**Battery-powered flat transfer cart, 5 t**

**Who needs it and why**
- Fabrication shops move heavy assemblies between bays that no single crane covers. They need a low, self-propelled platform that runs on the bare floor, without rails.

**Load and size**
- Payload 5 t on a flat, unbroken deck of 3 x 2 m
- Deck no more than 550 mm above the floor; at most 3.5 m long over everything
- Own mass below 2.5 t; lifted empty by crane
- The centre of a full load may lie 250 mm off the middle sideways and 400 mm lengthwise
- 1.5 t may be set down directly over any one wheel

**Travel**
- At least 20 m/min fully loaded, stepless from rest
- 48 V system, to suit the chargers on site; 3.6 kW drive power; two hours' loaded travel on a level floor per charge
- Slopes up to 3 %
- Turns within 5 m radius at its outermost corner

**Floor and knocks**
- Indoor concrete, dusty, sometimes wet
- Floor up to 20 mm out of true under one front wheel: all wheels must keep bearing, loaded and empty
- At least 40 mm ground clearance
- Survives a loaded run against a 20 mm sill, and a 15 kN knock on any one corner

**Use and service**
- One person drives it while walking beside it, with a second means of control if the first fails
- Emergency stop on the cart; brakes hold without power; it can be towed when dead
- Blown fuses and fluid levels are dealt with from the side, with the load still on

**Supply**
- 60 a year, built to order
- The maker is a general engineering firm with machining, sheet metal, welding, assembly and painting. Its suppliers cover forgings, castings, mouldings, extrusions, heat treatment, grinding, electronics and standard components.

The designer's answer:

**What the floor and the load ask for**

I allow 2.1 t for the cart, so it weighs 7.1 t loaded, or 70 kN. At 3 % rolling resistance it needs 2.1 kN on the level and 4.2 kN on the 3 % slope. On 300 mm wheels, with two of them driven, the slope takes 4.2 x 0.15 / 2 = 0.31 kN m per wheel.

Four wheels on a rigid frame would be the simplest layout. On a floor 20 mm out of true, though, two diagonal wheels can end up with the whole cart, 3.55 t each. The polyurethane tyres I can fit in this height carry 2.8 t. One axle therefore has to rock.

A free pivot fails in another way. With 1.5 t over a front wheel, the overturning moment is 14.7 kN x 0.75 m = 11.0 kN m. The empty rear axle, with about 10.3 kN on it, resists with only 10.3 x 0.83 = 8.5 kN m. I put three preloaded die springs on each side of the rocker, 245, 325 and 405 mm from the pivot. At 700 N/mm and 5 mm of preload they hold the deck level up to 3.5 kN x 0.975 m = 3.4 kN m. Together with the rear axle that makes 11.9 kN m. More preload would hold more, but the empty cart's rocker would no longer follow the floor.

**Turning without tearing the tyres**

Skid steering would save the forks. But four wheels dragged sideways 1.1 m from the centre resist with about 0.5 x 70 x 1.1 = 38 kN m, and two driven wheels at their 900 N m peak offer only 10 kN m. So the rear wheels drive and the front wheels steer.

Each front wheel sits directly under its kingpin. Turning it at rest takes about 0.5 x 18.6 kN x 0.15 / √8 = 0.49 kN m, so 1 kN m for the pair. The linkage's changing leverage raises this to an estimated 1.8 kN m at left lock. A 50/25 cylinder turns the right fork on a 135 mm arm, and a tie rod takes the left fork along. At 175 bar it pulls 25.8 kN, which gives 2.7 kN m at left lock. Pushing at 100 bar, it gives 1.9 kN m at right lock. An electric screw could do the work, but every knock on a wheel would land in its thread. Here the oil behind pilot check valves holds the wheels.

The tie rod is a 38 x 10 tube that buckles at about 107 kN, against an estimated 29 kN from a blocked wheel. Welded pins stop the forks at 35° on the outer wheel and 48° on the inner.

**Fitting a fork under a low deck**

The front stack sets the deck's height. The tyre ends at 300 mm, the 25 mm crown lies at 310 to 335, and the kingpin boss with its cap reaches 433. At the rocker's 1° stop the heads of the cap's screws rise to 450. Between the wheels the spring plungers stand up to 442 and meet 25 mm strikers, so the deck's underside is at 467 and its top at 475.

A loaded wheel that runs into a 20 mm sill is pushed back with 0.58 of its load. At 2.7 t that is 15.4 kN, acting 199 mm below the kingpin's 60 mm seat. It bends the seat to 145 MPa and the 50 mm spigot below it to about 235 MPa; S355 takes both. For the front axle as a whole it is 21 kN with an even load, and 26 kN with the load 400 mm forward. That thrust runs along the rocker's pivot, through a bush's flange and a shim, into the lug behind it. A pair of 15 mm gussets behind each lug leads it on to the next cross member.

The rocker is a fish-bellied box of two 15 mm webs and 8 mm flanges, deepest at the pin. It swings on a 60 mm pin in bronze bushes.

**Two drives between plates**

Two 1.8 kW motors make up the 3.6 kW. One large motor would need a differential and cross shafts. With two, the controllers share the torque and slow the inner wheel in a turn. Each motor gives 11.5 N m, and through a 57:1 reducer at 90 % that is 590 N m at the wheel, against the 310 needed. At 1500 rpm the cart does 24.8 m/min.

Each drive wheel runs between the side plate and an inner cheek, on a shaft in two spherical roller bearings. The outer housing and its cover reach 22 mm into the wheel's rim. The reducer hangs on the shaft and leans on a rubber-bushed torque arm, so it carries none of the cart's weight. A 16 N m spring-applied brake on each motor holds 910 N m at the wheel. A handle releases and locks it open for towing.

**Frame and processes at sixty a year**

The deck is 8 mm plate on five 200 mm channels between 20 mm side plates. Half the payload on the middle of one channel gives 24.5 kN x 1.85 m / 4 = 11.3 kN m. On 168 cm³ that is 67 MPa.

At this volume nothing flat earns a die. Plates are laser-cut, channels are sawn, and the frame is welded from them. Bores that must line up, such as the pivot lugs and fork legs, are finished after welding. Wheel cores and bearing housings are deep, hollow and needed by the hundred, so they justify patterns and are sand-cast. The cores taper 2° from their middle plane and have 8 mm fillets. Shafts, sleeves and pins are turned. Tyres, reducers, motors, brakes, cylinder, power pack and most electrical units are bought.

**Power, cables and service under an unbroken deck**

Four 12 V, 200 Ah blocks hang in a tray between two cross beams. Level travel takes about 0.86 kW at the wheels, or roughly 27 A from the battery with brakes and controls, so two hours use about 54 Ah.

The deck may have no hatch, so whatever is needed in daily use has to open sideways. The traction, pump, charging and control fuses sit behind a gasketed cover in the left side plate, and the oil level shows in a hand-hole further forward. Radio is the normal control. A wired pendant plugs in at the side in place of a bridging plug, and that cuts off the radio. Key, mushroom button and remote stop lie in one chain that drops the main contactor.

Cables pass through the beams in rubber grommets or run under them, and are tied to welded bridges. The two steering hoses go through the rear lug gussets and loop under the rocker, so they can follow its tilt.

**Order of building**

The frame is welded and painted first. Each drive wheel is then raised between its plates, and its shaft slides through from the middle of the cart. The complete rocker is lifted in, and its pin enters through a hole in the front plate. The spring plungers' heads are turned 2 mm over and faced until they just meet their strikers, which takes up the welding scatter. The shims under the cages' screws only set each spring's 5 mm of preload: 2 mm more or less would shift the moment by 1.4 kN m, and the margins are 0.9 for 1.5 t over a front wheel and 1.2 for the empty cart. Power pack, power box and battery follow from below.

**Check against the brief**

- Payload and deck: 5 t on 3 x 2 m by design; a proof load is to be tested.
- Deck height 475 mm of 550 and length 3198 mm of 3500: met.
- Mass: about 2.2 t of 2.5 as drawn, met by estimate; to be weighed. The sums here use 2.1 t, which changes the loaded weight by 1.4 %. Four lugs take the slings, which pass round the deck's edge; a test lift is to be made. That edge can cut them; four edge protectors are supplied with the cart and must lie between.
- Off-centre full load: met on a true floor, where the worst tyre carries about 2.7 t of its 2.8 t. It is a rear one, and holds only if the empty rear axle, put at 1.05 t, weighs no more than 1.25 t. Missed on a floor 20 mm out: with frame and tyres taken as rigid, the springs' 6.5 kN m brings a rear tyre to about 3.3 t; rear tyres rated for that must be found, and room made for them. A front tyre then reaches 2.74 t, so the empty front axle, put at 1.05 t, must be weighed: above 1.16 t it overloads that tyre.
- 1.5 t over one wheel: not shown yet for the deck plate. Tipping is met on a true floor by calculation, 11.0 against 11.9 kN m, which the axle weights must confirm. Over a front wheel the 8 mm deck spans 354 x 580 mm without a rib. Its stress under the load's smallest foot has to be worked out, and the plate thickened if it would yield. If the loaded front wheel stands in a 20 mm dip, the far drive wheel lifts; (8.5 - 6.5) / 0.75 = 2.7 kN, about 0.3 t, is enough. No preload cures that for 1.5 t; can the buyer keep loads over one front wheel to true floor?
- Speed 24.8 m/min against 20, 48 V, 3.6 kW, two hours and 3 % slope: met by calculation. The controllers follow a knob on transmitter or pendant, stepless from rest; to be tested.
- Turning: the front axle steers 41°, so the turning centre lies 2.2 / tan 41° = 2.53 m from the middle, and the deck's corner runs at √(3.53² + 2.66²) = 4.4 m of the 5 allowed, met. Steering force at rest is to be tested.
- Uneven floor, loaded: met by calculation, which the axle weights must confirm; the rocker follows 26 mm across the track. At 20 mm the springs give 6.5 kN m, and a load at its forward and sideways limits adds 12.3 against the rear axle's 20.3. With 9 mm of preload the springs would give 9.2, and a rear wheel could just lift.
- Uneven floor, empty: met by calculation; to be tested. Lifting a front wheel takes 7.7 kN m, and at 20 mm the springs give 6.5. With 9 mm of preload they would hold 6.1 before they gave at all, and the rocker would follow only about 10 mm. For a load at its limits, and for 1.5 t over a front wheel, the margins are under a tenth and rest on an estimated mass. Both empty axles must be weighed: the rear must show at least (11.0 - 3.4) / 0.83 = 9.2 kN, the front 6.5 / 0.75 = 8.7 kN.
- Ground clearance: 55 mm under the reducers against 40, met.
- Dust and wet: wheel bearings and electrical boxes are sealed; to be tested. Motors, brakes and power pack have no protection class in the parts list yet; it must be settled with their suppliers.
- Sill: kingpins and lugs hold by calculation, the lugs' gussets with 75 MPa at 21 kN and so 93 at 26, against S235's 235; the impact is to be tested. The drives peak at 12 kN, so they can't push the loaded cart over it from rest.
- Corner knock: at the front the 8 mm end plate spans 160 mm and sees about 190 MPa. At the rear the plate spans 205 mm, and 8 mm would come to about yield. The rear plate is therefore 12 mm, which leaves (8/12)² = 0.44 of that. To be tested.
- Control, emergency stop and brakes: provided, with transmitter and pendant as separate items; to be tested.
- Towing: partly met. The brakes release by hand, and a fifth lug, welded flat to the front plate before the pivot's gussets, is the towing eye. But the locked oil holds the front wheels at their last angle. It needs a hand valve to free the oil and a steering drawbar; how the bar turns the forks has to be worked out.
- Side service: met for the four fuses in the side plate and the oil. The control board's small fuses are behind the rear door, within reach under load but not from the side; unless the buyer agrees to that, they must move. Missed for the battery's own pole fuse, which, like the contactor and controllers, needs a pit or trestles. It must move to a covered holder in the side plate, its longer lead double-sleeved. The fuse box there is full, so the holder's place and the lead's way have to be worked out.

One limit belongs on the deck itself. Ahead of a front wheel, 1.3 t at the deck's front edge lifts the far drive wheel, and 1.04 t at its corner does so too. The cart's own mass is still an estimate, so a line painted across the deck above the front axle carries the words "Load centred ahead of this line: 0.8 t at most". The centre counts, because a permitted full load may reach past the line: 5 t on a length of 2.2 m, centred 400 mm forward, has 5 x 0.465 / 2.2 = 1.06 t ahead of it. The rocker's stops stand at 1° (26 mm) to limit the lean; 2° would double it.

The model below doesn't have the stronger rear tyres, the pole fuse in the side plate, the hand valve or the steering drawbar. Nor does its parts list have the deck's painted line and the four edge protectors. Next:

1. Ask the buyer whether loads of 0.3 to 1.5 t over one front wheel can keep to true floor, and whether the control board's fuses may be changed from the rear.
2. Find the rear tyres and make room for them, work out the deck plate over the front wheels, settle the protection classes, move the pole fuse, and add the hand valve, the drawbar, the painted line and the edge protectors; release waits for these, for the axle weights and for the buyer's answers.

design.py (build123d, millimetres) builds the pieces and their assembly, and ends with product, the parts list, where each made piece names the folder of its shop programs. Its other words: bodies: what moves as one, the first standing still; joins: how the copies of a body hold; joints: a tree, each at 0 in the pose drawn; stops: copies that meet at the end of a range; loops: pins that close a linkage; couples: gears, screws, belts and cables; followers: pushed along until they touch; rolls: how it runs on the floor; springs: their two ends; order: each copy with the way it comes from, and how far; show: about six seconds of the product at work; along: threaded on before the wire is fixed; carries: the load of its use; yearly: how many are made in a year; spec: the ratings, loads, sizes and flows of such a product; drives: what moves each axis; tools: tool points with their payload; unit: two parts of one bought reducer or screw; harnesses: wires and cables with their ends, holds and runs, cut to length. Part 1 of 5:

FILE: design.py
"""Battery trackless flat transfer cart, 3 x 2 m, 5 t. x to its right, y forward, z up."""
import math

from build123d import *


X, Y, Z = Vector(1, 0, 0), Vector(0, 1, 0), Vector(0, 0, 1)
SIDES = (1, -1)  # right, left
BASE = (Align.CENTER, Align.CENTER, Align.MIN)
PITCH = {3: 0.5, 4: 0.7, 5: 0.8, 6: 1, 8: 1.25, 10: 1.5, 12: 1.75, 16: 2, 20: 2.5}
CLEAR = {3: 3.2, 4: 4.5, 5: 5.5, 6: 6.6, 8: 9, 10: 11, 12: 13.5, 16: 17.5}
SUNK_HEAD, SMALL_LEAD, FINE = 13.4, 0.4, 1.5  # ISO 10642 M6; the chamfer of thin rings; the pitch of fine threads
FIT_UP = 0.2  # gap where a cut edge meets a turned piece

# Deck, end plates and side plates
DECK_W, DECK_L, DECK_T, DECK_H = 2000, 3000, 8, 475
UNDER = DECK_H - DECK_T
END_T, REAR_END_T, END_Y, END_LOW, END_FOOT = 8, 12, 1497, 135, 955  # the rear plate spans more between its props: 8 would yield under a 15 kN knock
INNER_Y = END_Y - END_T
EDGE = (126, 53, 5.5)  # channels are height, flange, wall
SIDE_X, SIDE_T = 945, 20
INNER_X = SIDE_X - SIDE_T
SKIRT_Z, SKIRT_FROM, SKIRT_TO = 70, 890, 1300  # the deep stretch beside each wheel
WAIST_Z, WAIST_Y = 150, 800
SLOT_L, SLOT_H, SLOT_Z = 670, 100, 289
BUFFER_D, BUFFER_L, BUFFER_X, BUFFER_Z = 105, 100, 825, 233
PIP_D, PIP_H, PIP_PITCH = 9, 2, 18  # moulded on a buffer's face
LUG_L, LUG_H, LUG_TIP, LUG_T, LUG_EYE, LUG_LEAN, LUG_Z, LUG_Y = 160, 55, 56, 20, 24, 28, 293, (-770, 860)  # a fifth, flat on the front plate, is the towing eye
AXLE_PLATE_W, AXLE_PLATE_T, AXLE_WINDOW = 160, 15, 46
CAP, CAP_EDGE, CAP_CENTRE = [(45.5, 2), (80, 20)], 2, 8  # turned pieces are rows of diameter, length
CAP_SCREWS = [(-31, 0), (31, 0)]

# Cross beams and stiffeners
BEAM, STIFFENER = (200, 75, 9), (100, 48, 5)
BEAM_Z, BEAM_LOW, STIFFENER_Z, STIFFENER_LOW = UNDER - BEAM[0] / 2, UNDER - BEAM[0], UNDER - STIFFENER[0] / 2, UNDER - STIFFENER[0]
DRIVE_BEAM_Y, PANEL_BEAM_Y, PUMP_BEAM_Y = -930, -380, 350  # their backs
AXLE_BAY = 580  # between the backs of the two beams that carry the rocker
STIFFENER_ROWS, RIB_T, GUSSET_X = (-465, 0, 465), 15, 750
COPE = (BEAM[1] - BEAM[2] + 4, 26)  # clears a rolled flange, 14.3 thick at the web, and its root radius of 11
DECK_RIB, DECK_RIB_X = (50, 25), (-120, 120)  # over the rocker: 130 MPa under one foot of a 5 t load
LUG_GUSSET_X, LUG_GUSSET_LOW, FLANGE_GAP = 45, 205, 10  # a pair behind each pivot lug, clear of the beam's lower flange: 75 MPa under the 21 kN of a 20 mm sill
HOSE_WAY, HOSE_HOLE = (560, 320), 50  # through the rear pair
GROMMET_HOLE = 40
SIDE_RUN_X, SIDE_RUN_Z = 895, 340
SIGNAL_WAY, SERVICE_WAY, FEED_WAY, PUMP_WAY = (0, 338), (-200, 307), (-845, 420), (-190, 307)
GROMMETS = {DRIVE_BEAM_Y: [SIGNAL_WAY, SERVICE_WAY],
            PANEL_BEAM_Y: [*[(s * SIDE_RUN_X, SIDE_RUN_Z) for s in SIDES], FEED_WAY],
            PUMP_BEAM_Y: [*[(s * SIDE_RUN_X, SIDE_RUN_Z) for s in SIDES], PUMP_WAY]}
BRIDGE, BRIDGE_WINDOW, BRIDGE_T, BRACKET_T = (60, 20), (14, 12), 8, 4

# Wheels and axes
WHEEL_D, WHEEL_W, TREAD = 300, 150, 25
AXLE_Z, REAR_Y, REAR_TRACK = WHEEL_D / 2, -1165, 1660
WHEELBASE, FRONT_TRACK = 2200, 1500
FRONT_Y, KINGPIN_X = REAR_Y + WHEELBASE, FRONT_TRACK / 2
RIM_D, RIM_BORE, WEB_AT_HUB, WEB_AT_RIM, CAST_DRAFT, CAST_FILLET = WHEEL_D - 2 * TREAD, 224, 40, 32, 2, 8
DRIVE_HUB, FRONT_HUB = (110, 90), (150, 150)
BAND_D, BAND_BORE, BAND_KEY = RIM_D + 10, RIM_D - 0.1, (RIM_D + 16, 30)  # the press-on tyre's steel band is 0.3 under the seat when free, and slips at 15 kN m
RIM_LAND = [(RIM_D / 2 - 0.5, 0), (RIM_D / 2 - 0.5, 28), (RIM_D / 2 + 0.5, 32)]  # radius, depth: it starts the band, and is chucked while the seat is turned

# Drive
CHEEK_X = 700  # inner face
DRIVE_BEARING = (60, 110, 28)  # 22212; housing H7, shaft g6: it slides in by hand, and the retainers clamp the inner rings with 70 kN
FLOAT, LOCATING_RING = 2, (100, 109.6)  # two rings locate the outer bearing; the inner one floats by this much each way
SHAFT_X, SHAFT_TAP = 472, 32  # inner end; depth of M16 in each end
SHAFT = [(49.98, 180), (59.98, 50), (70, 28), (78, 55), (64.98, 88), (59.98, 52)]  # its ends, and the steps under hub and inner sleeve, stand 2 back: the retainers bear only on the stacks
DRIVE_BORE = [(65, DRIVE_HUB[1])]
WHEEL_KEY, REDUCER_KEY = (18, 11, 70, 7, 4.4), (14, 9, 100, 5.5, 3.8)  # DIN 6885: width, height, length, depth in shaft, in hub
HOUSING_W, HOUSING_T, HOUSING_R, HOUSING_DRAFT, HOUSING_SPIGOT = 156, 32, 18, 1, (120, 18)
HOUSING_BORE = [(110, 36.2), (98, 1), (90, 10.3), (74, 2.5)]
HOUSING_BOLTS = [(a * 60, b * 60) for a in SIDES for b in SIDES]
GREASE_Z, GREASE_TAP, GREASE_WAY, GREASE_PAD = 21, 8, 5, (81, 44)
GREASE_PIPE = 100  # brings each nipple out behind the tyre, where a gun reaches it under the rear plate
COVER, COVER_BORE = [(140, 10), (109.9, 4)], [(74, 2.5), (90, 10.5), (98, 1)]
COVER_PCD, COVER_TURN, TAP_M6 = 124, 20, 13
SLEEVE, SLEEVE_BORE, SLEEVE_RELIEF = [(88, 6), (70, 18)], [(60.1, 24)], 1  # the flange spreads the 70 kN over the hub at 32 MPa; the relief's radius
RETAINER_D, RETAINER_T = 70, 16  # 470 MPa at the hole with its bolt at 200 N m; heat-treated bar yields at 650
REDUCER_X, REDUCER_W, REDUCER_R, REDUCER_NOSE, HOLLOW_L, RATIO = 560, 160, 95, 205, 180, 57
MOTOR_D, MOTOR_L, MOTOR_FLANGE, MOTOR_FLANGE_T = 160, 325, 180, 12
MOTOR_BOLTS = [(a * 72, b * 72) for a in SIDES for b in SIDES]
MOTOR_STUDS, MOTOR_SEAT = (215, 265), 104
BRAKE_D, BRAKE_L, BRAKE_PCD, BRAKE_LEAD = 128, 48.4, 112, 32
YOKE_Z, YOKE_R, YOKE_BAR, YOKE_PIN, LEVER_SEAT, LEVER_STUD, RELEASE_SWING = 30, 70, (5, 18), 8, 95, 16, 10
HANDLE_D, HANDLE_L, HANDLE_TAP = 16, 235, 24  # ends just behind the lower edge of the side plate
ARM_T, ARM_HOLE, ARM_BOLTS, ARM_EYE = 15, CLEAR[12], [(120, -55), (165, 0), (120, 55)], (135, 170)
ARM_BUSH, ARM_BUSH_L = (40, 46, 65, 70), 60  # bore, rubber from, rubber to, outside; a brake stop, 4.2 kN, is 1.5 MPa on the rubber
ARM_BOSS, ARM_BOSS_BORE = [(86, ARM_BUSH_L)], [(ARM_BUSH[3] - 0.05, ARM_BUSH_L)]
TORQUE_PIN = [(ARM_BUSH[0] - 0.1, 110)]

# Rocker
PIVOT_Z, ROCK = 220, 1
ROCKER_W, ROCKER_BOX, WEB_T, FLANGE_T, FLANGE_BEND = 120, 100, 15, 8, 20
WEB_TOP, WEB_END, WEB_BELLY = 197, 128, -75  # above the pivot
BELLY_X, KNEE_X, FLANGE_X = 110, 530, 705
BELLY_SLOPE = math.atan2(WEB_END - WEB_BELLY, KNEE_X - BELLY_X)
PIVOT_LUG_T, PIVOT_LUG_W, PIVOT_LUG_R, PIVOT_D = 20, 145, 65, 60
PIVOT_TUBE, PIVOT_TUBE_BORE, PIVOT_GREASE, PIN_WAY = [(108, 521)], [(75, 62), (72, 397), (75, 62)], 130, 70
PIVOT_SHIM = (PIVOT_D + 1, 100, 3)  # cut from the sheet, 1 to 5 thick, that leaves 1 mm between the lugs as welded
BUSH, BUSH_BORE = [(100, 6), (75.09, 60)], [(PIVOT_D + 0.12, 66)]  # the bore closes by 0.08 as it is pressed in
ROCKER_PIN = [(PIVOT_D - 0.05, 603)]  # f7
KEEPER, KEEPER_BOLTS, KEEPER_DEPTH, KEEPER_END, KEEPER_PLAY = (80, 30, 8), (-25, 25), 7, 18, 0.3
STOP_BAR = (80, 32)  # thick enough to meet the flange inside the kingpin bosses
STOP_BAR_X = (UNDER - STOP_BAR[1] - PIVOT_Z - (WEB_TOP + FLANGE_T) / math.cos(math.radians(ROCK))) / math.tan(math.radians(ROCK)) - STOP_BAR[0] / 2
# Three caged die springs a side hold the deck level up to 3.4 kN m, and give 4 kN m more a degree; all wheels stay down under 1.6 t over a front wheel
SPRING, SPRING_FREE, SPRING_PRELOAD = (38, 62), 102, 5  # bore, outside; ISO 10243, for a 63 hole: squeezed 13 of the 25.5 allowed at the stop
SPRING_X, SPRING_ROW, SPRING_L = 325, (-80, 0, 80), SPRING_FREE - SPRING_PRELOAD
SPRING_SPOTS = [(s * (SPRING_X + x), 0) for s in SIDES for x in SPRING_ROW]
STRIKER, SPRING_SEAT, DRAIN = (250, 25), (236, 15), 12  # the springs' 22 kN at the stop bend the striker to 45 MPa
PLUNGER, PLUNGER_GUIDE, PLUNGER_WELL = [(37, 15), (63.5, 23)], 64, 26  # greased, and loose enough to lie flat on its striker; the head is turned 2 over and faced to meet it as welded
CAGE_SCREW = (16, 90, 12, 18)  # ISO 7379: shoulder and thread
CAGE_SHIM = (17, 24, 2)  # DIN 988, under the screw's head: packed 0 to 4 thick, to set the spring's preload whatever its free length
PLUNGER_Z = UNDER - STRIKER[1] - PLUNGER[1][1]  # under its head
SPRING_Z = PLUNGER_Z - SPRING_L
WELL_FLOOR = PLUNGER[0][1] + CAGE_SCREW[1] - CAGE_SHIM[2] - SPRING_L

# Kingpins, forks and linkage
CROWN_Z, CROWN, CROWN_T, ARM_W = 310, (226, 130), 25, 70
CROWN_TOP = CROWN_Z + CROWN_T
KINGPIN = [(49.9, 17), (80, 14), (59.98, 26), (49.98, 34), (47.5, 3.5), (50, 13.5)]  # the short spigot leaves room for its weld; seats g6, on which both cones slide; ends in M50 x 1.5
CROWN_BORE = 50
LOWER_BEARING, UPPER_BEARING = (60, 110, 23.75, 22, 19), (50, 90, 21.75, 20, 17)  # 30212, 30210
BOSS_Z, BOSS, BOSS_BORE, BOSS_GREASE_Z = 338, [(140, 91)], [(109.95, 34.75), (98, 4), (80, 13.25), (89.95, 39)], 45  # seats P7
LOWER_CUP_Z, BOSS_TOP = BOSS_Z + BOSS_BORE[0][1], BOSS_Z + BOSS[0][1]
UPPER_CUP_Z = BOSS_TOP - BOSS_BORE[-1][1]
BOSS_CAP_D, BOSS_CAP_PCD = 136, 116
LEG_T, LEG_X, LEG_TOP_W, LEG_R, AXLE_D = 20, 85, 110, 50, 50
FRONT_AXLE = [(AXLE_D - 0.02, 230)]  # g6
WHEEL_BEARING, FRONT_BORE = (50, 110, 27), [(109.97, 30), (98, 90), (109.97, 30)]  # 6310, seats N7
HUB_SPACER, FORK_SPACER, SPACER_BORE = [(64, 90)], [(64, 12.6)], 50.3
TRACK_ARM, TRACK_LEAN, RAM_ARM, STUD_D, OUTER_LOCK = 240, 16, 135, 20, 35  # with 48 at the inner wheel, the axle steers 41 each way
TRACK_EYE = (TRACK_ARM * math.sin(math.radians(TRACK_LEAN)), TRACK_ARM * math.cos(math.radians(TRACK_LEAN)))  # inward, rearward
ROD_X, ROD_Y = KINGPIN_X - TRACK_EYE[0], FRONT_Y - TRACK_EYE[1]
TIE_ROD_D, TIE_ROD_WALL, TIE_ROD_L, TIE_ROD_TAP = 38, 10, 1276, 40
BALL_SPACER, BALL_SPACER_BORE, BALL_W = [(40, 8)], 20.3, 25
ROD_Z = CROWN_TOP + BALL_SPACER[0][1] + BALL_W / 2
LOCK_PIN_D, LOCK_PIN_L, LOCK_PIN_ALONG = 30, 25, 140
RAM_BORE, RAM_ROD, RAM_D, RAM_BASE, RAM_ROOM, RAM_PISTON = 50, 25, 60, 42, (66, 310), 40
RAM_CLOSED, RAM_OUT, RAM_PORTS, RAM_PORT_H = 420, 88, (70, 306), 40  # ports G 3/8
RAM_SOCKET = (54, 44)  # of the stroke sensor: along the barrel, below its axis
RAM_EYE, RAM_BALL, RAM_PIN_D = (60, 18), (40, 29), 25  # across, wide
RAM_X, RAM_Y = KINGPIN_X - RAM_CLOSED - RAM_OUT, FRONT_Y + RAM_ARM
CLEVIS_GAP, CLEVIS_T, CLEVIS_BLOCK, CLEVIS_BACK, CLEVIS_TURN, CLEVIS_SEAT = 38, 15, (25, 60), 38, -30, (78, 150)
CLEVIS_TOP = CROWN_TOP + CLEVIS_GAP + CLEVIS_T
RAM_PIN = [(24.96, 4), (23.9, 1.3), (24.96, CLEVIS_TOP - CROWN_Z + 0.5), (34, 5)]  # groove to DIN 471; in double shear, 25.8 kN bends it to 185 MPa
RAM_Z = CROWN_TOP + CLEVIS_GAP / 2
RAM_BRACKET = (-125, 75)  # its foot on the web, from the pin
ELBOW_OUT, ELBOW_DROP = 16, 62
PACK_X, PACK_Z, PACK_BOLTS = -580, 200, [(-130, 100), (130, 100)]
OIL_HOLE_AT, OIL_HOLE = (430, 253), (120, 150)  # a hand-hole in the left side plate: the oil's level shows in it, and the filler is 115 behind it

# Battery
BLOCK, BLOCK_PITCH, POLE, POLE_H = (240, 522, 219), 245, (80, -225), 224
BLOCK_X = [(k - 1.5) * BLOCK_PITCH for k in range(4)]
TRAY_Y, TRAY_Z, TRAY_L, TRAY_W, TRAY_ANGLE = (PANEL_BEAM_Y + PUMP_BEAM_Y) / 2, 94, 980, 536, (50, 50, 5)
FLOOR_W, FLOOR_T = 514, 6
BLOCK_Z = TRAY_Z + TRAY_ANGLE[2] + FLOOR_T
POLE_FUSE, BATTERY_SOCKET, BATTERY_SOCKET_X, BATTERY_SOCKET_SCREWS = 60, (62, 76, 30), -720, (-38, 38)
HANGER_X, HANGER_W, HANGER_T, HANGER_BEND, HANGER_FOOT, HANGER_BOLT = (-380, 0, 380), 60, 6, 9, 80, 55
TRAY_PAD = (50, 15)  # tapped, on the flat outer face of a flange
HANGER_H = BEAM_LOW - TRAY_PAD[1] - TRAY_Z - 10
CLAMP_ANGLE, CLAMP_L, CLAMP_Y, CLAMP_BOLT_X, CLAMP_GAUGE = (35, 35, 4), 1080, 90, 520, 20
CLAMP_TUBE, CLAMP_PAD, CLAMP_Z = (16, 2), (960, 30, 8), BLOCK_Z + BLOCK[2] + 5

# Control box
BOX_W, BOX_H, BOX_Z, DOOR_Y, DOOR_D = 400, 250, 298, -1522, 13
BOX_FRONT, BOX_BACK, SHEET, SHEET_BEND = -1505, -1335, 2, 2
BOX_D = BOX_BACK - BOX_FRONT - BRACKET_T
OPENING = (348, 208)
BOX_BOLT_Y, BOX_BOLT_Z = (-1450, -1380), 395
HINGE_IN, HINGE_PIN, HINGE_R, HINGE_NECK, HINGE_PLAY, DOOR_SWING = 7, 3, 4, (12, 24), 0.3, 92
HINGE_SEAT = HINGE_PIN - 0.03
HINGE_X, HINGE_Y = BOX_W / 2 - HINGE_IN, DOOR_Y + HINGE_IN
STAY_LUG, STAY_W, STAY_HOLE, STAY_SCREW = (70, 28, 9), 18, 5.3, (5, 6, 4, 5)  # lug: foot, reach, tip; screw: shoulder and thread
STAY_ON_DOOR = Vector(80, DOOR_Y + SHEET + STAY_LUG[1], BOX_Z + OPENING[1] / 2 - BRACKET_T - 1.5)
STAY_ON_BOX = Vector(-15, BOX_FRONT + STAY_LUG[1], BOX_Z + OPENING[1] / 2 - BRACKET_T)
LATCH_AT, GAUGE_AT, KEY_AT, STOP_AT = (-148, -9), (-5, 64), (-12, -11), (62, -11)  # from the door's middle
LATCH_CUT, GAUGE_CUT, BUTTON_HOLE, BUTTON_NOTCH = (20, 78), (58.4, 29.4), 22.5, (3.2, 13)  # IEC 60947-5-1 panel hole
GLAND_HOLE, GLAND_Z = 16.2, 205  # M16 x 1.5
GLAND_X = {name: -148 + 31 * k for k, name in enumerate(("alarm", "pendant", "pilot", "left", "sensor", "supply", "valve", "right", "radio"))}
BOARD, BOARD_AT, STANDOFF = (284, 120, 1.6), (-28, 24), (4.2, 10)
BOARD_HOLES = [(x, y) for x in (-136, -35, 35, 136) for y in (-54, 54)]
COMMANDS = ["START", "FWD", "REV", "LEFT", "RIGHT", "CENTRE"]
SOCKETS = {"pendant": ["STOP1", "STOP2", "STOP3", *COMMANDS, "+10V", "HAND_SPEED", "GND"],  # J1 to J11, pin by pin
           "pilot": ["+24V_F", "CHARGE"], "valve": ["VALVE_L", "VALVE_R", "PUMP", "GND"],
           "left": ["RUN", "DRV_R", "DRV_F", "SPEED", "STEER", "CAN_H", "CAN_L", "GND"],  # its reducer is turned over, so this motor runs the other way
           "supply": ["+48V", "GND", "RUN", "GND", "START", "PROVED"], "right": ["RUN", "DRV_F", "DRV_R", "SPEED", "STEER", "CAN_H", "CAN_L", "GND"],
           "alarm": ["ALARM", "GND"], "radio": ["STOP2", "GND", "RADIO_OK", *COMMANDS, "RADIO_SPEED"],
           "door": ["+24V_F", "STOP1", "+48V_F", "GND"], "converter": ["+48V_F", "GND", "+24V_IN", "GND"], "sensor": ["+10V", "STEER", "GND"]}
RAIL_AT, RAIL_SCREWS = (146, 0), (-18, 18)

# Power box, service plate and the two brackets behind the slot
POWER_BOX, POWER_Z = (912, 250, 162), 234
LID, LID_SEAL = (POWER_BOX[0] + 10, POWER_BOX[1] + 10, 16), (12, 6, 4)  # seal: wide, thick, squeezed
PANEL_W, PANEL_H, PANEL_T = 900, 238, 10
PANEL_BOLTS = [(s * 428, z) for s in SIDES for z in (300, 338)]
PILLARS, PILLAR_FLATS, PILLAR_TAP = [(s * 255, POWER_Z + e * 60) for s in SIDES for e in SIDES], 13, 20
PILLAR_L = POWER_BOX[2] + LID_SEAL[2] - SHEET - PANEL_T
GLAND_SIZES = {16: (19, 7.6), 20: (24, 11.6)}  # thread: flats, and its seal as closed on the cable
ENTRIES = {**{f"{name} {what}": (side, z, 115, 16) for name, side in zip(("right", "left"), SIDES) for what, z in (("control", 305), ("motor 1", 260), ("motor 2", 208), ("brake", 163))},
           "supply": (1, 330, 80, 16), "minus": (-1, 330, 80, 20), "pump": (-1, 282, 80, 16), "feed": (-1, POWER_Z, 80, 20), "charge": (-1, 186, 80, 16),
           "tap": (-1, 142, 55, 20), "control": (-1, 132, 100, 16)}  # end wall, z, from the panel, thread
SEAT, BAR_W, BAR_T, LUG_GAP = 50, 22, 3, 1.5  # all studs on the panel seat at one height
PLUS_Z, FEED_Z, MINUS_Z = 142, 220, 326
CONTROLLER_X, CONTROLLER_Z = 340, (PLUS_Z + MINUS_Z) / 2
CONTROLLER_SCREWS, MOTOR_POLE, PLUG_POLE, CONTROLLER_H, FOOT_T = [(a * 52, b * 105) for a in SIDES for b in SIDES], 30, 61, 42, 6.5
FUSE_STUD, FUSE_SCREW, CONTACTOR_SCREW, CONTACTOR_H = 30, 47, 60, 85
CONTACTOR_Z = (PLUS_Z + FEED_Z) / 2
RESISTOR_AT, RESISTOR_H = (-170, 178), 20
POSTS = {"battery": (-180, MINUS_Z), "pump": (-112, MINUS_Z), "charge": (-50, MINUS_Z), "control": (112, MINUS_Z), "supply": (112, FEED_Z)}
SERVICE_AT, SERVICE_WINDOW, SERVICE_PLATE = (-560, 240), (275, 84), (300, 108)  # on the left side plate
ISOLATOR_AT, CHARGE_AT, PENDANT_AT = (-90, 0), (15, 0), (115, 0)
ISOLATOR_HOLE, CHARGE_CUT, CHARGE_SCREWS = 25.5, (71, 31), (-46, 46)
RADIO_Y, RADIO_PLATE = -1410, (235, 360, 205)  # inner x, outer x, lower edge
RADIO, RADIO_AT, RADIO_SCREWS, RADIO_LEAD, RADIO_HOLE = (100, 155, 60), (295, 283), [(-30, 55), (30, 55)], -45, 26
ALARM_Y, ALARM_PLATE, ALARM_AT, ALARM_HOLE = -1360, (-205, -380, 215), (-242, 280), 20.5  # it shines and sounds through the left end of the slot

# Fuse box, let into the left side plate so that its cover comes off with the cart laden and on its wheels
FUSE_BOX_AT, FUSE_WINDOW, FUSE_BOX = (0, 253), (350, 150), (280, 146, 110)
FUSE_FLANGE, FUSE_OPENING, FUSE_COVER, GASKET = (410, 170, 6), (268, 134), (332, 166), (3, 2.5)  # gasket: thick, squeezed
FUSE_BOX_SCREWS, FUSE_COVER_SCREWS = ([(a * x, b * 55) for a in SIDES for b in SIDES] for x in (190, 152))
FUSE_PITCH = 34
FUSES = {name: (1.5 - k) * FUSE_PITCH for k, name in enumerate(("control", "charge", "traction", "pump"))}  # above the middle
FUSE_ENTRIES = {"control out": (1, 16), "charge out": (1, 16), "traction out": (1, 20), "pump in": (1, 20), "traction in": (-1, 20), "pump out": (-1, 16)}  # rear or front wall, thread


def at(point, z=Z, x=None):
    """A place whose z axis, and if given x axis, point the stated ways."""
    return Location(Plane(origin=point, z_dir=z, x_dir=x))


def ring(diameter, count, start=0):
    """Points on a pitch circle."""
    turns = [math.radians(start + 360 * k / count) for k in range(count)]
    return [(diameter / 2 * math.cos(a), diameter / 2 * math.sin(a)) for a in turns]


def shifted(points, by):
    return [(x + by[0], y + by[1]) for x, y in points]


def length(rows):
    return sum(row[1] for row in rows)


def contour(rows, lead, inside=False, start=0):
    """Radius and height of each corner of a stepped shaft or bore, with a lead-in chamfer on every proud edge."""
    points, z, way = [], start, -1 if inside else 1
    for k, (d, long) in enumerate(rows):
        drops = [way * (d - rows[j][0]) / 2 if 0 <= j < len(rows) else 2 * lead for j in (k - 1, k + 1)]
        first, last = (min(lead, long / 3) if drop > lead else 0 for drop in drops)
        points += [(d / 2 - way * first, z), (d / 2, z + first)] if first else [(d / 2, z)]
        z += long
        points += [(d / 2, z - last), (d / 2 - way * last, z)] if last else [(d / 2, z)]
    return points


def turned(outside, inside=None, lead=1):
    """A piece turned about z, standing on z = 0."""
    hollow = contour(inside, lead, True) if inside else [(0, 0), (0, length(outside))]
    with BuildPart() as piece:
        with BuildSketch(Plane.XZ):
            Polygon(*contour(outside, lead), *reversed(hollow), align=None)
        revolve(axis=Axis.Z)
    return piece.part


def channel(section, long):
    """A rolled channel along x, its back on z = 0; without taper and root radii"""
    height, flange, wall = section
    with BuildPart() as bar:
        with BuildSketch(Plane.YZ):
            Rectangle(height, flange, align=(Align.CENTER, Align.MIN))
            with Locations((0, wall)):
                Rectangle(height - 2 * wall, flange, align=(Align.CENTER, Align.MIN), mode=Mode.SUBTRACT)
        extrude(amount=long / 2, both=True)
    return bar.part


def angle(section, long):
    """A rolled angle along x, its heel on that axis; without its root radius"""
    width, height, wall = section
    with BuildPart() as bar:
        with BuildSketch(Plane.YZ):
            Polygon((0, 0), (width, 0), (width, wall), (wall, wall), (wall, height), (0, height), align=None)
        extrude(amount=long / 2, both=True)
    return bar.part


def boss(d, z0, z1, spots=((0, 0),), mode=Mode.ADD):
    """Adds upright round bosses to the piece being built."""
    with Locations(*[(x, y, z0) for x, y in spots]):
        Cylinder(d / 2, z1 - z0, align=BASE, mode=mode)


def holes(d, z0, z1, spots=((0, 0),)):
    boss(d, z0, z1, spots, Mode.SUBTRACT)


def pad(width, depth, z0, z1, spots=((0, 0),), mode=Mode.ADD):
    """Adds upright square pads to the piece being built."""
    with Locations(*[(x, y, z0) for x, y in spots]):
        Box(width, depth, z1 - z0, align=BASE, mode=mode)


def inner_lock():
    """The inner wheel's angle when the outer one stands at its lock."""
    swing = math.radians(OUTER_LOCK - TRACK_LEAN)
    across, back = FRONT_TRACK + TRACK_ARM * math.sin(swing), TRACK_ARM * math.cos(swing)
    reach = math.hypot(across, back)
    spread = math.acos((TRACK_ARM ** 2 + reach ** 2 - (2 * ROD_X) ** 2) / (2 * TRACK_ARM * reach))
    return math.degrees(math.atan2(across, back) - spread) - TRACK_LEAN


INNER_LOCK = inner_lock()
BAYS = {"rear": (-INNER_Y, DRIVE_BEAM_Y, ()),  # a stiffener's two ends, and which of them are coped
        "motor": (DRIVE_BEAM_Y + BEAM[2], PANEL_BEAM_Y, (-1,)),
        "battery": (PANEL_BEAM_Y + BEAM[2], PUMP_BEAM_Y - BEAM[2], (-1, 1)),
        "pump": (PUMP_BEAM_Y, FRONT_Y - AXLE_BAY / 2 - BEAM[2], (1,))}
REAR_AXLE = (REAR_Y, AXLE_Z)
TORQUE_AT = (REAR_Y + ARM_EYE[0], AXLE_Z + ARM_EYE[1])
COVER_SCREWS, BOSS_SCREWS, BRAKE_SCREWS = ring(COVER_PCD, 4, COVER_TURN), ring(BOSS_CAP_PCD, 4, 45), ring(BRAKE_PCD, 3, 30)
BRAKE_TAPS = ring(BRAKE_PCD, 6)  # the brake goes on with its lever to either side
TRAY_BOLT_IN = (PUMP_BEAM_Y - PANEL_BEAM_Y - TRAY_W) / 2 - HANGER_BOLT  # from a beam's back
SOCKET_TAPS = [(-BATTERY_SOCKET_X + x, -BEAM[0] / 2, TRAY_BOLT_IN) for x in BATTERY_SOCKET_SCREWS]
BOX_HOLES = [(s * (y - sum(BAYS["rear"][:2]) / 2), BOX_BOLT_Z - STIFFENER_Z) for y in BOX_BOLT_Y for s in SIDES]  # at both ends, so one piece serves left and right
KEYWAYS = [(WHEEL_KEY, SHAFT[4][0], REAR_TRACK / 2 - SHAFT_X), (REDUCER_KEY, SHAFT[0][0], REDUCER_X - SHAFT_X)]
LUG_TAPS = [(x, KEEPER_DEPTH - PIVOT_D / 2 - KEEPER[1] / 2) for x in KEEPER_BOLTS]
LEG_TAPS = [(x, AXLE_D / 2 - KEEPER_DEPTH + KEEPER[1] / 2) for x in KEEPER_BOLTS]
PANEL_TAPS = {5: shifted(ring(2 * FUSE_SCREW, 2), RESISTOR_AT) + [(0, CONTACTOR_Z + s * CONTACTOR_SCREW) for s in SIDES],
              6: [spot for s in SIDES for spot in shifted(CONTROLLER_SCREWS, (s * CONTROLLER_X, CONTROLLER_Z))],
              8: list(POSTS.values())}
HOLDER_SCREWS = [(s * FUSE_SCREW, y) for y in FUSES.values() for s in SIDES]
PLUS_STUDS = [-CONTROLLER_X, 0, CONTROLLER_X]
FEED_STUDS = [-FUSE_PITCH, 0, FUSE_PITCH]
MINUS_STUDS = [-CONTROLLER_X, *[x for x, z in POSTS.values() if z == MINUS_Z], CONTROLLER_X]


# ---------------------------------------------------------------- frame

def make_deck():
    with BuildPart() as deck:
        with BuildSketch():
            RectangleRounded(DECK_L, DECK_W, 3)
        extrude(amount=DECK_T)
    return deck.part


def make_side_plate():
    lower = [(WAIST_Y, WAIST_Z), (SKIRT_FROM, SKIRT_Z), (SKIRT_TO, SKIRT_Z), (INNER_Y, END_LOW), (INNER_Y, UNDER)]
    with BuildPart() as plate:
        with BuildSketch():
            Polygon(*lower, *[(-y, z) for y, z in reversed(lower)], align=None)
        extrude(amount=SIDE_T)
        holes(HOUSING_SPIGOT[0] + 2 * FIT_UP, 0, SIDE_T, [REAR_AXLE])  # pilots the bearing housing
        holes(16, 0, SIDE_T, shifted(HOUSING_BOLTS, REAR_AXLE))
    return plate.part


def make_left_side_plate():
    with BuildPart() as plate:
        add(make_side_plate())
        with BuildSketch():
            for middle, window in ((SERVICE_AT, SERVICE_WINDOW), (FUSE_BOX_AT, FUSE_WINDOW), (OIL_HOLE_AT, OIL_HOLE)):
                with Locations(middle):
                    RectangleRounded(*window, SIDE_T)
        extrude(amount=SIDE_T, mode=Mode.SUBTRACT)
        holes(6, 0, SIDE_T, shifted(FUSE_BOX_SCREWS, FUSE_BOX_AT))
    return plate.part


def make_cheek():
    with BuildPart() as cheek:
        with BuildSketch():
            Polygon((-INNER_Y, UNDER), (-INNER_Y, END_LOW), (-SKIRT_TO, SKIRT_Z), (2 * REAR_Y + SKIRT_TO, SKIRT_Z), (DRIVE_BEAM_Y, BEAM_LOW), (DRIVE_BEAM_Y, UNDER), align=None)
        extrude(amount=SIDE_T)
        holes(HOUSING_SPIGOT[0] + 2 * FIT_UP, 0, SIDE_T, [REAR_AXLE])
        holes(16, 0, SIDE_T, shifted(HOUSING_BOLTS, REAR_AXLE))
        holes(TORQUE_PIN[0][0] + 2 * FIT_UP, 0, SIDE_T, [TORQUE_AT])
    return cheek.part


def end_plate(thick=END_T):
    edge = [(END_FOOT, END_LOW), (SIDE_X + EDGE[1], UNDER - EDGE[0]), (SIDE_X + EDGE[1], UNDER)]
    with BuildPart() as plate:
        with BuildSketch():
            Polygon(*edge, *[(-x, z) for x, z in reversed(edge)], align=None)
        extrude(amount=thick)
        holes(CLEAR[16], 0, thick, [(s * BUFFER_X, BUFFER_Z) for s in SIDES])
    return plate.part


def make_front_plate():
    with BuildPart() as plate:
        add(end_plate())
        holes(PIN_WAY, 0, END_T, [(0, PIVOT_Z)])  # the rocker pin is drawn out through here
    return plate.part


def make_buffer_gusset():  # leads a knock on a front buffer into the axle beam
    web = FRONT_Y + AXLE_BAY / 2 + BEAM[2]
    toe, high, low = web + COPE[0], UNDER - COPE[1], BEAM_LOW + COPE[1]
    with BuildPart() as gusset:
        with BuildSketch():
            Polygon((INNER_Y, END_LOW), (INNER_Y, UNDER), (toe, UNDER), (toe, high), (web, high), (web, low), (toe, low), (toe, BUFFER_Z), (INNER_Y - 30, END_LOW), align=None)
        extrude(amount=RIB_T)
    return gusset.part


def lug_gusset(way, end, low):
    """Props a pivot lug at the pin's height, from under its axle beam to the next cross member."""
    back = FRONT_Y + way * AXLE_BAY / 2
    web, toe, high, notch, finger = back + way * BEAM[2], back + way * (BEAM[2] + COPE[0]), UNDER - COPE[1], BEAM_LOW + COPE[1], BEAM_LOW - FLANGE_GAP
    corners = [(back, LUG_GUSSET_LOW), (toe, LUG_GUSSET_LOW), (end, low), (end, UNDER), (toe, UNDER), (toe, high), (web, high), (web, notch), (toe, notch), (toe, finger), (back, finger)]
    with BuildPart() as gusset:
        with BuildSketch() as outline:
            Polygon(*corners[::way], align=None)
            fillet([v for v in outline.vertices() if abs(v.X - toe) < 0.01 and v.Y < UNDER - 1], FLANGE_GAP)
        extrude(amount=RIB_T)
    return gusset.part


def make_front_lug_gusset():
    return lug_gusset(1, INNER_Y, BEAM_LOW)


def make_rear_lug_gusset():
    with BuildPart() as gusset:
        add(lug_gusset(-1, PUMP_BEAM_Y, STIFFENER_LOW))
        holes(HOSE_HOLE, 0, RIB_T, [HOSE_WAY])
    return gusset.part


def make_rear_plate():
    with BuildPart() as plate:
        add(end_plate(REAR_END_T))
        with BuildSketch():
            with Locations((0, SLOT_Z)):
                SlotOverall(SLOT_L, SLOT_H)
            with Locations((0, BOX_Z)):
                Rectangle(BOX_W + 2, BOX_H + 2)
        extrude(amount=REAR_END_T, mode=Mode.SUBTRACT)
    return plate.part


def make_edge_channel():
    return channel(EDGE, 2 * INNER_Y)


def make_axle_beam():
    return channel(BEAM, 2 * INNER_X)


def make_drive_beam():
    with BuildPart() as beam:
        add(make_axle_beam())
        holes(GROMMET_HOLE, 0, BEAM[2], [(-x, z - BEAM_Z) for x, z in GROMMETS[DRIVE_BEAM_Y]])
    return beam.part


def tray_beam(grommets, taps):
    """A beam beside the battery: cable holes and M8 holes in the web, the tray's holes in the lower flange."""
    with BuildPart() as beam:
        add(make_axle_beam())
        holes(GROMMET_HOLE, 0, BEAM[2], shifted(grommets, (0, -BEAM_Z)))
        holes(8, 0, BEAM[2], shifted(taps, (0, -BEAM_Z)))
        with Locations(*[at((x, -BEAM[0] / 2, TRAY_BOLT_IN), Y) for x in HANGER_X]):
            holes(CLEAR[12], 0, BEAM[2])
    return beam.part


def make_panel_beam():
    with BuildPart() as beam:
        add(tray_beam([(-x, z) for x, z in GROMMETS[PANEL_BEAM_Y]], PANEL_BOLTS))
        with Locations(*[at(spot, Y) for spot in SOCKET_TAPS]):
            holes(6, 0, BEAM[2])
    return beam.part


def make_pump_beam():
    return tray_beam(GROMMETS[PUMP_BEAM_Y], shifted(PACK_BOLTS, (PACK_X, PACK_Z)))


def stiffener(bay):
    """A deck stiffener, coped where it runs in under a cross beam's flange."""
    start, end, coped = BAYS[bay]
    with BuildPart() as bar:
        add(channel(STIFFENER, end - start))
        for way in coped:
            pad(2 * COPE[0], 2 * COPE[1], 0, STIFFENER[1], [(way * (end - start) / 2, STIFFENER[0] / 2)], Mode.SUBTRACT)
    return bar.part


def make_box_bearer():
    with BuildPart() as bar:
        add(stiffener("rear"))
        holes(CLEAR[8], 0, STIFFENER[2], BOX_HOLES)
    return bar.part


def make_motor_bay_stiffener():
    return stiffener("motor")


def make_middle_stiffener():
    start, end, coped = BAYS["battery"]
    with BuildPart() as rib:
        pad(end - start, STIFFENER[0], 0, RIB_T)
        pad(2 * COPE[0], 2 * COPE[1], 0, RIB_T, [(way * (end - start) / 2, STIFFENER[0] / 2) for way in coped], Mode.SUBTRACT)
    return rib.part


def make_pump_bay_stiffener():
    return stiffener("pump")


def make_lifting_lug():
    with BuildPart() as lug:
        with BuildSketch() as outline:
            Polygon((-LUG_L / 2, 0), (LUG_L / 2, 0), (LUG_TIP / 2, LUG_H), (-LUG_TIP / 2, LUG_H), align=None)
            fillet(outline.vertices().group_by(Axis.Y)[-1], LUG_H)
        extrude(amount=LUG_T)
        holes(LUG_EYE, 0, LUG_T, [(0, LUG_H / 2)])  # eye
    return lug.part


def make_axle_plate():
    with BuildPart() as plate:
        with BuildSketch():
            with Locations((0, SKIRT_Z - AXLE_Z)):
                Rectangle(AXLE_PLATE_W, UNDER - EDGE[0] - SKIRT_Z, align=(Align.CENTER, Align.MIN))
        extrude(amount=AXLE_PLATE_T)
        holes(AXLE_WINDOW, 0, AXLE_PLATE_T)  # a socket reaches the retainer's bolt here
        holes(6, 0, AXLE_PLATE_T, CAP_SCREWS)
    return plate.part


def make_axle_cap():
    with BuildPart() as cap:
        add(turned(CAP, lead=CAP_EDGE))
        with Locations((0, 0, length(CAP) - CAP_CENTRE)):
            Cone(0, CAP_CENTRE * math.tan(math.radians(30)), CAP_CENTRE, align=BASE, mode=Mode.SUBTRACT)
        with Locations(*[(x, y, length(CAP)) for x, y in CAP_SCREWS]):
            CounterSinkHole(CLEAR[6] / 2, SUNK_HEAD / 2, counter_sink_angle=90)
    return cap.part


def make_pivot_lug():
    top = UNDER - PIVOT_Z
    with BuildPart() as lug:
        with BuildSketch():
            Polygon((-PIVOT_LUG_R, 0), (PIVOT_LUG_R, 0), (PIVOT_LUG_W / 2, top), (-PIVOT_LUG_W / 2, top), align=None)
            Circle(PIVOT_LUG_R)
        extrude(amount=PIVOT_LUG_T)
        lead_in_bores(PIVOT_D, PIVOT_LUG_T)  # both lugs are bored in line after welding
        holes(10, 0, PIVOT_LUG_T, LUG_TAPS)
    return lug.part


def lead_in_bores(d, thickness, spots=((0, 0),)):
    """Bores a plate, with a 1 mm lead-in on its upper face."""
    with Locations(*[(x, y, thickness) for x, y in spots]):
        CounterSinkHole(d / 2, d / 2 + 1, counter_sink_angle=90)


def make_rocker_stop():
    with BuildPart() as bar:
        Box(AXLE_BAY, *STOP_BAR)
    return bar.part


def make_striker():
    with BuildPart() as plate:
        pad(STRIKER[0], AXLE_BAY, 0, STRIKER[1])
    return plate.part


def make_deck_rib():
    with BuildPart() as bar:
        Box(AXLE_BAY, *DECK_RIB)
    return bar.part


def make_tray_pad():
    with BuildPart() as plate:
        with BuildSketch():
            RectangleRounded(TRAY_PAD[0], TRAY_PAD[0], 6)
        extrude(amount=TRAY_PAD[1])
        holes(12, 0, TRAY_PAD[1])
    return plate.part


def make_tie_bridge():
    with BuildPart() as bridge:
        with BuildSketch() as outline:
            Rectangle(*BRIDGE, align=(Align.CENTER, Align.MIN))
            fillet(outline.vertices().group_by(Axis.Y)[-1], 6)
            RectangleRounded(BRIDGE_WINDOW[0], 2 * BRIDGE_WINDOW[1], 2, mode=Mode.SUBTRACT)
        extrude(amount=BRIDGE_T)
    return bridge.part


def hanging_plate(inner, outer, low):
    """A plate that hangs from the deck, notched round a box bearer."""
    notch = (math.copysign(BOX_W / 2 + STIFFENER[1] + 10, inner), UNDER - STIFFENER[0] - 5)
    with BuildPart() as plate:
        with BuildSketch() as outline:
            corners = [(inner, low), (outer, low), (outer, UNDER), (notch[0], UNDER), notch, (inner, notch[1])]
            Polygon(*(corners if inner > 0 else reversed(corners)), align=None)
            fillet(outline.vertices().sort_by(Axis.Y)[:4], 6)
        extrude(amount=BRACKET_T)
    return plate.part


def make_service_bracket():
    with BuildPart() as plate:
        with BuildSketch():
            RectangleRounded(*SERVICE_PLATE, 12)
        extrude(amount=BRACKET_T)
        holes(ISOLATOR_HOLE, 0, BRACKET_T, [ISOLATOR_AT])
        holes(GLAND_HOLE, 0, BRACKET_T, [PENDANT_AT])
        pad(*CHARGE_CUT, 0, BRACKET_T, [CHARGE_AT], Mode.SUBTRACT)
        holes(CLEAR[4], 0, BRACKET_T, [(CHARGE_AT[0] + x, CHARGE_AT[1]) for x in CHARGE_SCREWS])
    return plate.part


def make_receiver_bracket():
    with BuildPart() as plate:
        add(hanging_plate(*RADIO_PLATE))
        holes(CLEAR[5], 0, BRACKET_T, shifted(RADIO_SCREWS, RADIO_AT))
        holes(RADIO_HOLE, 0, BRACKET_T, [(RADIO_AT[0], RADIO_AT[1] + RADIO_LEAD)])
    return plate.part


def make_alarm_bracket():
    with BuildPart() as plate:
        add(hanging_plate(*ALARM_PLATE))
        holes(ALARM_HOLE, 0, BRACKET_T, [ALARM_AT])
    return plate.part


# ---------------------------------------------------------------- wheels and drive

def wheel_casting(hub, stock=0):
    """Hub, web and rim, drafted from the middle plane; stock stands on the faces that are turned."""
    draft = math.tan(math.radians(CAST_DRAFT))
    hub_r, hub_z, rim_r, rim_z = hub[0] / 2, hub[1] / 2, RIM_BORE / 2, WHEEL_W / 2
    upper = [(RIM_D / 2 + stock, rim_z + stock), (rim_r + stock * draft, rim_z + stock), (rim_r - (rim_z - WEB_AT_RIM / 2) * draft, WEB_AT_RIM / 2),
             (hub_r + (hub_z - WEB_AT_HUB / 2) * draft, WEB_AT_HUB / 2), (hub_r - stock * draft, hub_z + stock), (0, hub_z + stock)]
    parting = [(RIM_D / 2 + stock + rim_z * draft, 0)] if stock else []
    with BuildPart() as casting:
        with BuildSketch(Plane.XZ) as section:
            Polygon(*parting, *upper, *[(r, -z) for r, z in reversed(upper)], align=None)
            fillet([v for v in section.vertices() if 0 < abs(v.Y) <= WEB_AT_HUB / 2], CAST_FILLET)
        revolve(axis=Axis.Z)
    return casting.part


def wheel_core(hub, bore):
    with BuildPart() as core:
        add(wheel_casting(hub))
        with BuildSketch(Plane.XZ):
            Polygon((0, -hub[1] / 2), *contour(bore, 1, True, -hub[1] / 2), (0, hub[1] / 2), align=None)
            with Locations((0, -WHEEL_W / 2)):
                Polygon((RIM_LAND[-1][0], 0), *reversed(RIM_LAND), align=None)
        revolve(axis=Axis.Z, mode=Mode.SUBTRACT)
    return core.part


def make_drive_wheel_core():
    with BuildPart() as core:
        add(wheel_core(DRIVE_HUB, DRIVE_BORE))
        Box(DRIVE_BORE[0][0] / 2 + WHEEL_KEY[4], WHEEL_KEY[0], DRIVE_HUB[1], align=(Align.MIN, Align.CENTER, Align.CENTER), mode=Mode.SUBTRACT)
    return core.part


def make_front_wheel_core():
    return wheel_core(FRONT_HUB, FRONT_BORE)


def make_tyre():
    crown, shoulder = 1.5, 4
    with BuildPart() as tyre:
        with BuildSketch(Plane.XZ) as section:
            with BuildLine():
                edge = WHEEL_D / 2 - crown
                Polyline((edge, WHEEL_W / 2), (BAND_D / 2, WHEEL_W / 2), (BAND_D / 2, -WHEEL_W / 2), (edge, -WHEEL_W / 2))
                ThreePointArc((edge, -WHEEL_W / 2), (WHEEL_D / 2, 0), (edge, WHEEL_W / 2))
            make_face()
            fillet(section.vertices().group_by(Axis.X)[-1], shoulder)
        revolve(axis=Axis.Z)
        holes(BAND_KEY[0], -BAND_KEY[1] / 2, BAND_KEY[1] / 2)
    return tyre.part


def make_tyre_band():
    with BuildPart() as band:
        boss(BAND_D, 0, WHEEL_W)
        boss(BAND_KEY[0], (WHEEL_W - BAND_KEY[1]) / 2, (WHEEL_W + BAND_KEY[1]) / 2)
        holes(BAND_BORE, 0, WHEEL_W)
        chamfer(band.edges().filter_by(GeomType.CIRCLE).group_by(SortBy.RADIUS)[0], 2)
    return band.part


def make_drive_shaft():
    with BuildPart() as shaft:
        add(turned(SHAFT))
        for (width, _, long, depth, _), seat, middle in KEYWAYS:
            with BuildSketch(Plane(origin=(seat / 2, 0, middle), x_dir=Z, z_dir=X)):
                SlotOverall(long, width)
            extrude(amount=-depth, mode=Mode.SUBTRACT)
        holes(16, 0, SHAFT_TAP)
        holes(16, length(SHAFT) - SHAFT_TAP, length(SHAFT))
    return shaft.part


def pad_roots(housing):
    return [min(housing.edges(), key=lambda edge: (edge.center() - (HOUSING_W / 2, s * GREASE_PAD[1] / 2, HOUSING_T / 2)).length) for s in SIDES]


def make_bearing_housing():
    with BuildPart() as housing:
        with BuildSketch():
            RectangleRounded(HOUSING_W, HOUSING_W, HOUSING_R)
        extrude(amount=HOUSING_T, taper=HOUSING_DRAFT)
        pad(*GREASE_PAD, 0, HOUSING_T, [(GREASE_PAD[0] / 2, 0)])
        fillet(pad_roots(housing), 2)
        boss(HOUSING_SPIGOT[0], HOUSING_T, HOUSING_T + HOUSING_SPIGOT[1])
        chamfer(housing.edges().group_by(Axis.Z)[-1], 1)
        with BuildSketch(Plane.XZ):
            Polygon((0, 0), *contour(HOUSING_BORE, 1, True), (0, length(HOUSING_BORE)), align=None)
        revolve(axis=Axis.Z, mode=Mode.SUBTRACT)
        holes(CLEAR[16], 0, HOUSING_T, HOUSING_BOLTS)
        holes(6, 0, TAP_M6, COVER_SCREWS)
        grease_way(GREASE_PAD[0], GREASE_Z)
    return housing.part


def grease_way(radius, height):
    """An M6 seat for a nipple, drilled on to the bore."""
    with Locations(at((0, 0, height), X)):
        holes(6, radius - GREASE_TAP, radius)
        holes(GREASE_WAY, 0, radius)


def make_bearing_cover():
    with BuildPart() as cover:
        add(turned(COVER, COVER_BORE))
        holes(CLEAR[6], 0, COVER[0][1], COVER_SCREWS)
    return cover.part


def make_shaft_sleeve():
    with BuildPart() as sleeve:
        add(turned(SLEEVE, SLEEVE_BORE))
        with Locations((0, 0, SLEEVE[0][1] + SLEEVE_RELIEF)):  # the grinding wheel runs out here
            Torus(SLEEVE[1][0] / 2, SLEEVE_RELIEF, mode=Mode.SUBTRACT)
    return sleeve.part


def make_locating_ring():
    with BuildPart() as shim:
        with BuildSketch():
            Circle(LOCATING_RING[1] / 2)
            Circle(LOCATING_RING[0] / 2, mode=Mode.SUBTRACT)
        extrude(amount=FLOAT)
    return shim.part


def make_shaft_retainer():
    with BuildPart() as plate:
        add(turned([(RETAINER_D, RETAINER_T)]))
        holes(CLEAR[16], 0, RETAINER_T)
    return plate.part


def make_torque_arm():
    margin, eye_r = 20, 58
    back, front, low = ARM_EYE[0] - eye_r, ARM_BOLTS[1][0] + margin, ARM_BOLTS[0][1] - margin
    with BuildPart() as arm:
        with BuildSketch() as outline:
            Polygon((back, low), (ARM_BOLTS[0][0] + margin, low), (front, -margin), (front, ARM_EYE[1]), (back, ARM_EYE[1]), align=None)
            fillet(outline.vertices().sort_by(Axis.Y)[:3], margin)
            with Locations(ARM_EYE):
                Circle(eye_r)
        extrude(amount=ARM_T)
        holes(ARM_BOSS[0][0] + 2 * FIT_UP, 0, ARM_T, [ARM_EYE])
        holes(ARM_HOLE, 0, ARM_T, ARM_BOLTS)
    return arm.part

def make_torque_arm_boss():
    return turned(ARM_BOSS, ARM_BOSS_BORE)


def make_torque_pin():
    return turned(TORQUE_PIN)


def make_release_handle():
    with BuildPart() as handle:
        boss(HANDLE_D, 0, HANDLE_L)
        holes(10, 0, HANDLE_TAP)
    return handle.part


# ---------------------------------------------------------------- front axle

def belly_side(drop, end):
    """The rocker seen along y, down to drop under the webs' lower edge."""
    slide = drop * math.tan(BELLY_SLOPE / 2)
    edge = [(BELLY_X + slide, WEB_BELLY - drop), (KNEE_X + slide, WEB_END - drop), (end, WEB_END - drop), (end, WEB_TOP)]
    with BuildSketch() as side:
        Polygon(*edge, *[(-x, z) for x, z in reversed(edge)], align=None)
        fillet([v for v in side.vertices() if abs(abs(v.X) - edge[1][0]) < 0.01], FLANGE_BEND + FLANGE_T - drop)
        fillet(side.vertices().group_by(Axis.Y)[0], FLANGE_BEND + drop)
    return side.sketch


def make_rocker_web():
    outline = belly_side(0, KINGPIN_X - math.sqrt((BOSS[0][0] / 2) ** 2 - (ROCKER_BOX / 2 - WEB_T) ** 2))
    with BuildPart() as web:
        extrude(outline, amount=WEB_T)
        holes(PIVOT_TUBE[0][0] + 2 * FIT_UP, 0, WEB_T)
    return web.part


def make_rocker_top_flange():
    with BuildPart() as flange:
        with BuildSketch():
            Rectangle(2 * FLANGE_X, ROCKER_W)
        extrude(amount=FLANGE_T)
        holes(BOSS[0][0] + 2 * FIT_UP, 0, FLANGE_T, [(s * KINGPIN_X, 0) for s in SIDES])
        holes(PLUNGER_GUIDE, 0, FLANGE_T, SPRING_SPOTS)
    return flange.part


def make_rocker_belly_flange():
    strip = Plane.XZ * (belly_side(FLANGE_T, FLANGE_X) - belly_side(0, FLANGE_X))
    with BuildPart() as flange:
        extrude(strip, amount=ROCKER_W / 2, both=True)
        holes(BOSS[0][0] + 2 * FIT_UP, 0, WEB_TOP, [(s * KINGPIN_X, 0) for s in SIDES])
        holes(DRAIN, WEB_BELLY - FLANGE_T, WEB_BELLY)
    return flange.part


def make_spring_seat():
    with BuildPart() as seat:
        pad(SPRING_SEAT[0], ROCKER_BOX - 2 * WEB_T, 0, SPRING_SEAT[1])
        holes(CAGE_SCREW[2], 0, SPRING_SEAT[1], [(x, 0) for x in SPRING_ROW])
    return seat.part


def make_spring_plunger():
    with BuildPart() as plunger:
        add(turned(PLUNGER))
        holes(CLEAR[CAGE_SCREW[0]], 0, WELL_FLOOR)
        holes(PLUNGER_WELL, WELL_FLOOR, length(PLUNGER))
    return plunger.part


def make_pivot_tube():
    with BuildPart() as tube:
        add(turned(PIVOT_TUBE, PIVOT_TUBE_BORE))
        grease_way(PIVOT_TUBE[0][0] / 2, PIVOT_GREASE)
    return tube.part


def make_pivot_bush():
    return turned(BUSH, BUSH_BORE)


def make_pivot_shim():
    with BuildPart() as shim:
        boss(PIVOT_SHIM[1], 0, PIVOT_SHIM[2])
        holes(PIVOT_SHIM[0], 0, PIVOT_SHIM[2])
    return shim.part


def kept_pin(rows, nominal):
    """A pin with the slot for its keeper plate near the end at z = 0."""
    with BuildPart() as pin:
        add(turned(rows))
        pad(2 * (KEEPER_DEPTH + KEEPER_PLAY), nominal, KEEPER_END - KEEPER[2] - KEEPER_PLAY, KEEPER_END, [(nominal / 2, 0)], Mode.SUBTRACT)
    return pin.part


def make_rocker_pin():
    return kept_pin(ROCKER_PIN, PIVOT_D)


def make_front_axle():
    return kept_pin(FRONT_AXLE, AXLE_D)
